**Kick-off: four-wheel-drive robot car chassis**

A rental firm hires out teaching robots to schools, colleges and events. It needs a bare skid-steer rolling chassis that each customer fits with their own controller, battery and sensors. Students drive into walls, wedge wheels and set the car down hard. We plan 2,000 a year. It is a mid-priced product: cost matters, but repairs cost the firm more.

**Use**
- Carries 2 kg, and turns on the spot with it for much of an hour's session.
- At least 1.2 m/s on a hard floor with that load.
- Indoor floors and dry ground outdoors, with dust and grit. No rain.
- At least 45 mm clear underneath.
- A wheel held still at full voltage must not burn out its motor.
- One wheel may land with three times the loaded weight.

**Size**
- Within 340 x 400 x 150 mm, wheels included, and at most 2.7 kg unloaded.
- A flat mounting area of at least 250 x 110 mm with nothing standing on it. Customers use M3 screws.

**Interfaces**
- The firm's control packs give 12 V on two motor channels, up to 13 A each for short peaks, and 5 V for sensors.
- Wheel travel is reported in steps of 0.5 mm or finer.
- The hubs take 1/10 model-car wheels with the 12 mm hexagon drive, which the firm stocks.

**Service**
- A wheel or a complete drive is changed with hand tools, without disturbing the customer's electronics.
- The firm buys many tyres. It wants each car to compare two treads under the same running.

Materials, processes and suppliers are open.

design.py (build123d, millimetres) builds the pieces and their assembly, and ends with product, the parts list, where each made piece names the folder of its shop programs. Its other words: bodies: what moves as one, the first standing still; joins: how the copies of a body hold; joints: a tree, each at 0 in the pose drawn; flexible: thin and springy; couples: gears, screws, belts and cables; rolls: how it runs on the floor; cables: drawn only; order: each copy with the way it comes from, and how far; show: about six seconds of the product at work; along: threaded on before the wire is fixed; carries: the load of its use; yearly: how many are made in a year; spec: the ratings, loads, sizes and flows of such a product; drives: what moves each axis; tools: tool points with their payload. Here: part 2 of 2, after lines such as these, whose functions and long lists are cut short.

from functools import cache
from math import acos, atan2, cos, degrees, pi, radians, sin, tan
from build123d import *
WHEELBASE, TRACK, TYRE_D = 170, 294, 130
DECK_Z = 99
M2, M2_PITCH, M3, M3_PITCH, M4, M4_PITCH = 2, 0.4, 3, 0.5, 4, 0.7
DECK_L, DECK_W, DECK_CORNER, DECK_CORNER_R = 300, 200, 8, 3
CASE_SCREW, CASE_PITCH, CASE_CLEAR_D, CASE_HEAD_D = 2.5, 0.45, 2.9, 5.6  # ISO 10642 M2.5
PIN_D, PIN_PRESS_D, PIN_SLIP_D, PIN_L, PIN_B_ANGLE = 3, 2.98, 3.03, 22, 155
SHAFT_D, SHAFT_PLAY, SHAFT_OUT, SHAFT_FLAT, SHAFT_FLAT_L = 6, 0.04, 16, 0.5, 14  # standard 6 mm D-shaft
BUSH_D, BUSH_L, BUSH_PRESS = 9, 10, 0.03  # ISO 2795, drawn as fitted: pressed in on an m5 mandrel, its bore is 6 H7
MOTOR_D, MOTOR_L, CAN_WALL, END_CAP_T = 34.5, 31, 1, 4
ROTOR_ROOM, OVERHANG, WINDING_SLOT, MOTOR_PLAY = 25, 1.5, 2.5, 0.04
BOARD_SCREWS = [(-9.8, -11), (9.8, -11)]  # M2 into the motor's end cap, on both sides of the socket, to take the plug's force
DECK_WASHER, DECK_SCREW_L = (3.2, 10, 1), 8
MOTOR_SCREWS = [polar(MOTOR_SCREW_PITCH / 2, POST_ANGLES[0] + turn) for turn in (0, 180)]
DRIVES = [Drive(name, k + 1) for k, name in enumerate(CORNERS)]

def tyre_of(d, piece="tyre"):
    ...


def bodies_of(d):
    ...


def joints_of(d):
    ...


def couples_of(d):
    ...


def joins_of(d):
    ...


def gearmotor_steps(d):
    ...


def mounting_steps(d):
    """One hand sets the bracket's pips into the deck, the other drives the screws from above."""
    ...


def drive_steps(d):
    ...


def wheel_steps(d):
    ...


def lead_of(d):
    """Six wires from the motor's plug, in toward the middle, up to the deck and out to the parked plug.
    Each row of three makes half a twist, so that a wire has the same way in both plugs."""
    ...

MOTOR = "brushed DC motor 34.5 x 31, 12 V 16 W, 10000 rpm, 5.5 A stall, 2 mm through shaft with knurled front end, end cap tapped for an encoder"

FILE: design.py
MOTOR_THREADS = [
    *[{"male": False, "d": CASE_SCREW, "pitch": CASE_PITCH, "from": [*xy, 0], "to": [*xy, -END_CAP_T]} for xy in MOTOR_SCREWS],
    *[{"male": False, "d": M2, "pitch": M2_PITCH, "from": [*xy, -MOTOR_L], "to": [*xy, -END_CAP_T - ROTOR_ROOM]} for xy in BOARD_SCREWS]]
DECK_SCREW = {"bought": f"pan head screw M3 x {DECK_SCREW_L} with locking patch and captive large washer", "material": "steel", "finish": "nickel"}
PLUG = {"bought": "Micro-Fit 3.0 plug 43025-0600, 6 ways, 8.5 A", "material": "PA6", "finish": "black plastic", "grams": 2}
PINION_STEEL = {"material": "case-hardening steel 16MnCr5", "finish": "blackened steel"}
WHEEL_STEEL = {"material": "alloy steel 42CrMo4", "finish": "steel"}

product = {
    "name": "4WD skid-steer robot car chassis",
    "yearly": 2000,
    "pieces": {
        "Deck": {"folder": "deck", "material": "aluminium 5052-H32", "finish": "anodised aluminium"},
        "Bracket": {"folder": "bracket", "material": "structural steel S355", "finish": "black paint"},
        "Front plate": {"folder": "front_plate", "material": "zinc", "finish": "zinc"},
        "Base plate": {"folder": "base_plate", "material": "zinc", "finish": "zinc"},
        "Sleeve": {"folder": "sleeve", "material": "stainless steel 304", "finish": "stainless steel"},
        "Motor pinion": {"folder": "motor_pinion", "material": "brass C360", "finish": "brass"},
        "Cluster pinion": {"folder": "cluster_pinion", **PINION_STEEL},
        "Third pinion": {"folder": "third_pinion", **PINION_STEEL},
        "Final pinion": {"folder": "final_pinion", **PINION_STEEL},
        "First wheel": {"folder": "first_wheel", **WHEEL_STEEL},
        "Cluster wheel": {"folder": "cluster_wheel", **WHEEL_STEEL},
        "Third wheel": {"folder": "third_wheel", **WHEEL_STEEL},
        "Output gear": {"folder": "output_gear", **WHEEL_STEEL},
        "Output shaft": {"folder": "output_shaft", "material": "stainless steel 420", "finish": "stainless steel"},
        "Encoder board": {"folder": "encoder_board", "material": "FR4", "finish": "green plastic"},
        "Coupler": {"folder": "coupler", "material": "brass C360", "finish": "brass"},
        "Rim": {"folder": "rim", "material": "ABS", "finish": "#0a3cdc chrome"},  # blue lacquer over a vacuum-metallised skin
        "Chevron tyre": {"folder": "chevron_tyre", "material": "rubber NR", "finish": "black rubber"},
        "Block tyre": {"folder": "block_tyre", "material": "rubber NR", "finish": "black rubber"},
        "Chevron insert": {"folder": "chevron_insert", "material": "foam", "finish": "white foam"},
        "Block insert": {"folder": "block_insert", "material": "foam", "finish": "white foam"},
        "Motor": {"bought": MOTOR, "material": "steel", "finish": "zinc steel", "grams": 70, "threads": MOTOR_THREADS},
        "Motor rotor": {"bought": MOTOR, "material": "steel", "finish": "copper", "grams": 32},
        "Encoder magnet": {"bought": "encoder magnet 14 x 3, 14 poles, bonded ferrite on a nylon hub for a 2 mm shaft",
                           "material": "PA6", "finish": "dark grey plastic", "grams": 1.6},
        "Encoder socket": {"bought": "Micro-Fit 3.0 socket 43045-0612, 6 ways, 8.5 A", "material": "PA6", "finish": "black plastic", "grams": 1.2},
        # The two plugs and their six wires come as one crimped lead; they are listed and fitted one by one
        "Motor plug": PLUG,
        "Controller plug": PLUG,
        "Plug clip": {"bought": "self-adhesive cable clip 16 x 16", "material": "PA6", "finish": "white plastic", "grams": 0.6, "flexible": True},
        "Gear pin": {"bought": f"hardened dowel pin {PIN_D} x {PIN_L}, ISO 8734", "material": "bearing steel 100Cr6", "finish": "steel", "grams": 1.2},
        "Output bush": {"bought": f"oil-filled sintered bronze bush {SHAFT_D} x {BUSH_D} x {BUSH_L}, ISO 2795",
                        "material": "sintered bronze", "finish": "bronze", "grams": 2.3},
        "Deck washer": {**DECK_SCREW, "grams": 0.55},
        "Deck screw": {**DECK_SCREW, "grams": 0.8, "threads": [{"male": True, "d": M3, "pitch": M3_PITCH, "from": [0, 0, 0], "to": [0, 0, -DECK_SCREW_L]}]},
        "Board spacer": {"bought": "solder-on spacer 4.35 x 2.5 for M2, WA-SMST 9774025943", "material": "steel", "finish": "tin", "grams": 0.24},
        "Board screw, thread lock": {"bought": "ISO7045 M2x6"},
        "Face screw, thread lock": {"bought": "ISO7045 M3x5"},
        "Case screw, thread lock": {"bought": "ISO10642 M2.5x10"},
        "Motor screw, thread lock": {"bought": "ISO10642 M2.5x6"},
        "E-clip": {"bought": "DIN6799 5"},
        "Set screw, thread lock": {"bought": "ISO4026 M3x4"},
        "Wheel washer": {"bought": "ISO7089 M4"},
        "Wheel screw, nylon patch": {"bought": "ISO7045 M4x12"},
    },
    "bodies": {"frame": ["Deck-1"], **{name: copies for d in DRIVES for name, copies in bodies_of(d).items()}},
    "joins": [join for d in DRIVES for join in joins_of(d)],
    "joints": [joint for d in DRIVES for joint in joints_of(d)],
    "couples": [couple for d in DRIVES for couple in couples_of(d)],
    # Through the gears the motor gives 0.49 N m on its lasting 1.4 A, 2.06 N m stalled, and 200 rpm unloaded.
    "drives": [{"joint": f"{d.name} wheel", "by": d.one("Motor", "Motor rotor"), "rated": 0.49, "peak": 2.06, "speed": 1200, "brake": False} for d in DRIVES],
    "rolls": {"along": [1, 0, 0], "wheels": [[f"{d.name} wheel", tyre_of(d)] for d in DRIVES]},
    "tools": [{"on": "Deck-1", "at": [0, 0, DECK_Z], "payload_kg": 2}],
    "carries": [{"on": ["Deck-1"], "newtons": 20}],
    # The chassis has no battery or controller: each corner's lead ends under the deck in a keyed plug, which takes the owner's harness.
    # Motor rail, 12 V: the owner's battery, a 7.5 A fuse a side, stop switch and two-channel bridge; 5.6 A lasting in all, 11 A a side stalled.
    #   Motors 1 and 4 hang on the left channel, 2 and 3 on the right: red and black, 20 AWG, 1.4 A lasting and 5.5 A stalled.
    #   The fuses guard the wiring only. Each motor has a resettable PTC of its own on its board, which holds 2 A and trips by 3.5 A:
    #   it carries the lasting current beside a hot motor, and cuts off a jammed one within 9 s.
    # Sensor rail, 5 V, 40 mA: the owner's controller, through blue and green, 26 AWG.
    #   Encoders 1 to 4 each go to a quadrature input of that controller, through yellow and white: 28 counts a turn of the motor.
    # There is no brake and no fan; the bridge brakes by shorting the motors, and the stop switch cuts the motor rail.
    "cables": [wire for d in DRIVES for wire in lead_of(d)],
    "order": [*[step for d in DRIVES for step in gearmotor_steps(d)], {"put": ["Deck-1"]},
              *[step for steps in (mounting_steps, drive_steps, wheel_steps) for d in DRIVES for step in steps(d)]],
    "show": [{"move": {"roll": 450}, "seconds": 2}, {"move": {"roll": -250}, "seconds": 2.5}, {"move": {"roll": 0}, "seconds": 1.5}],
    "spec": {"grams": 2300, "volts": 12, "size": [DECK_L, 354, TYRE_D]},  # the mass is an estimate, summed from like parts
}
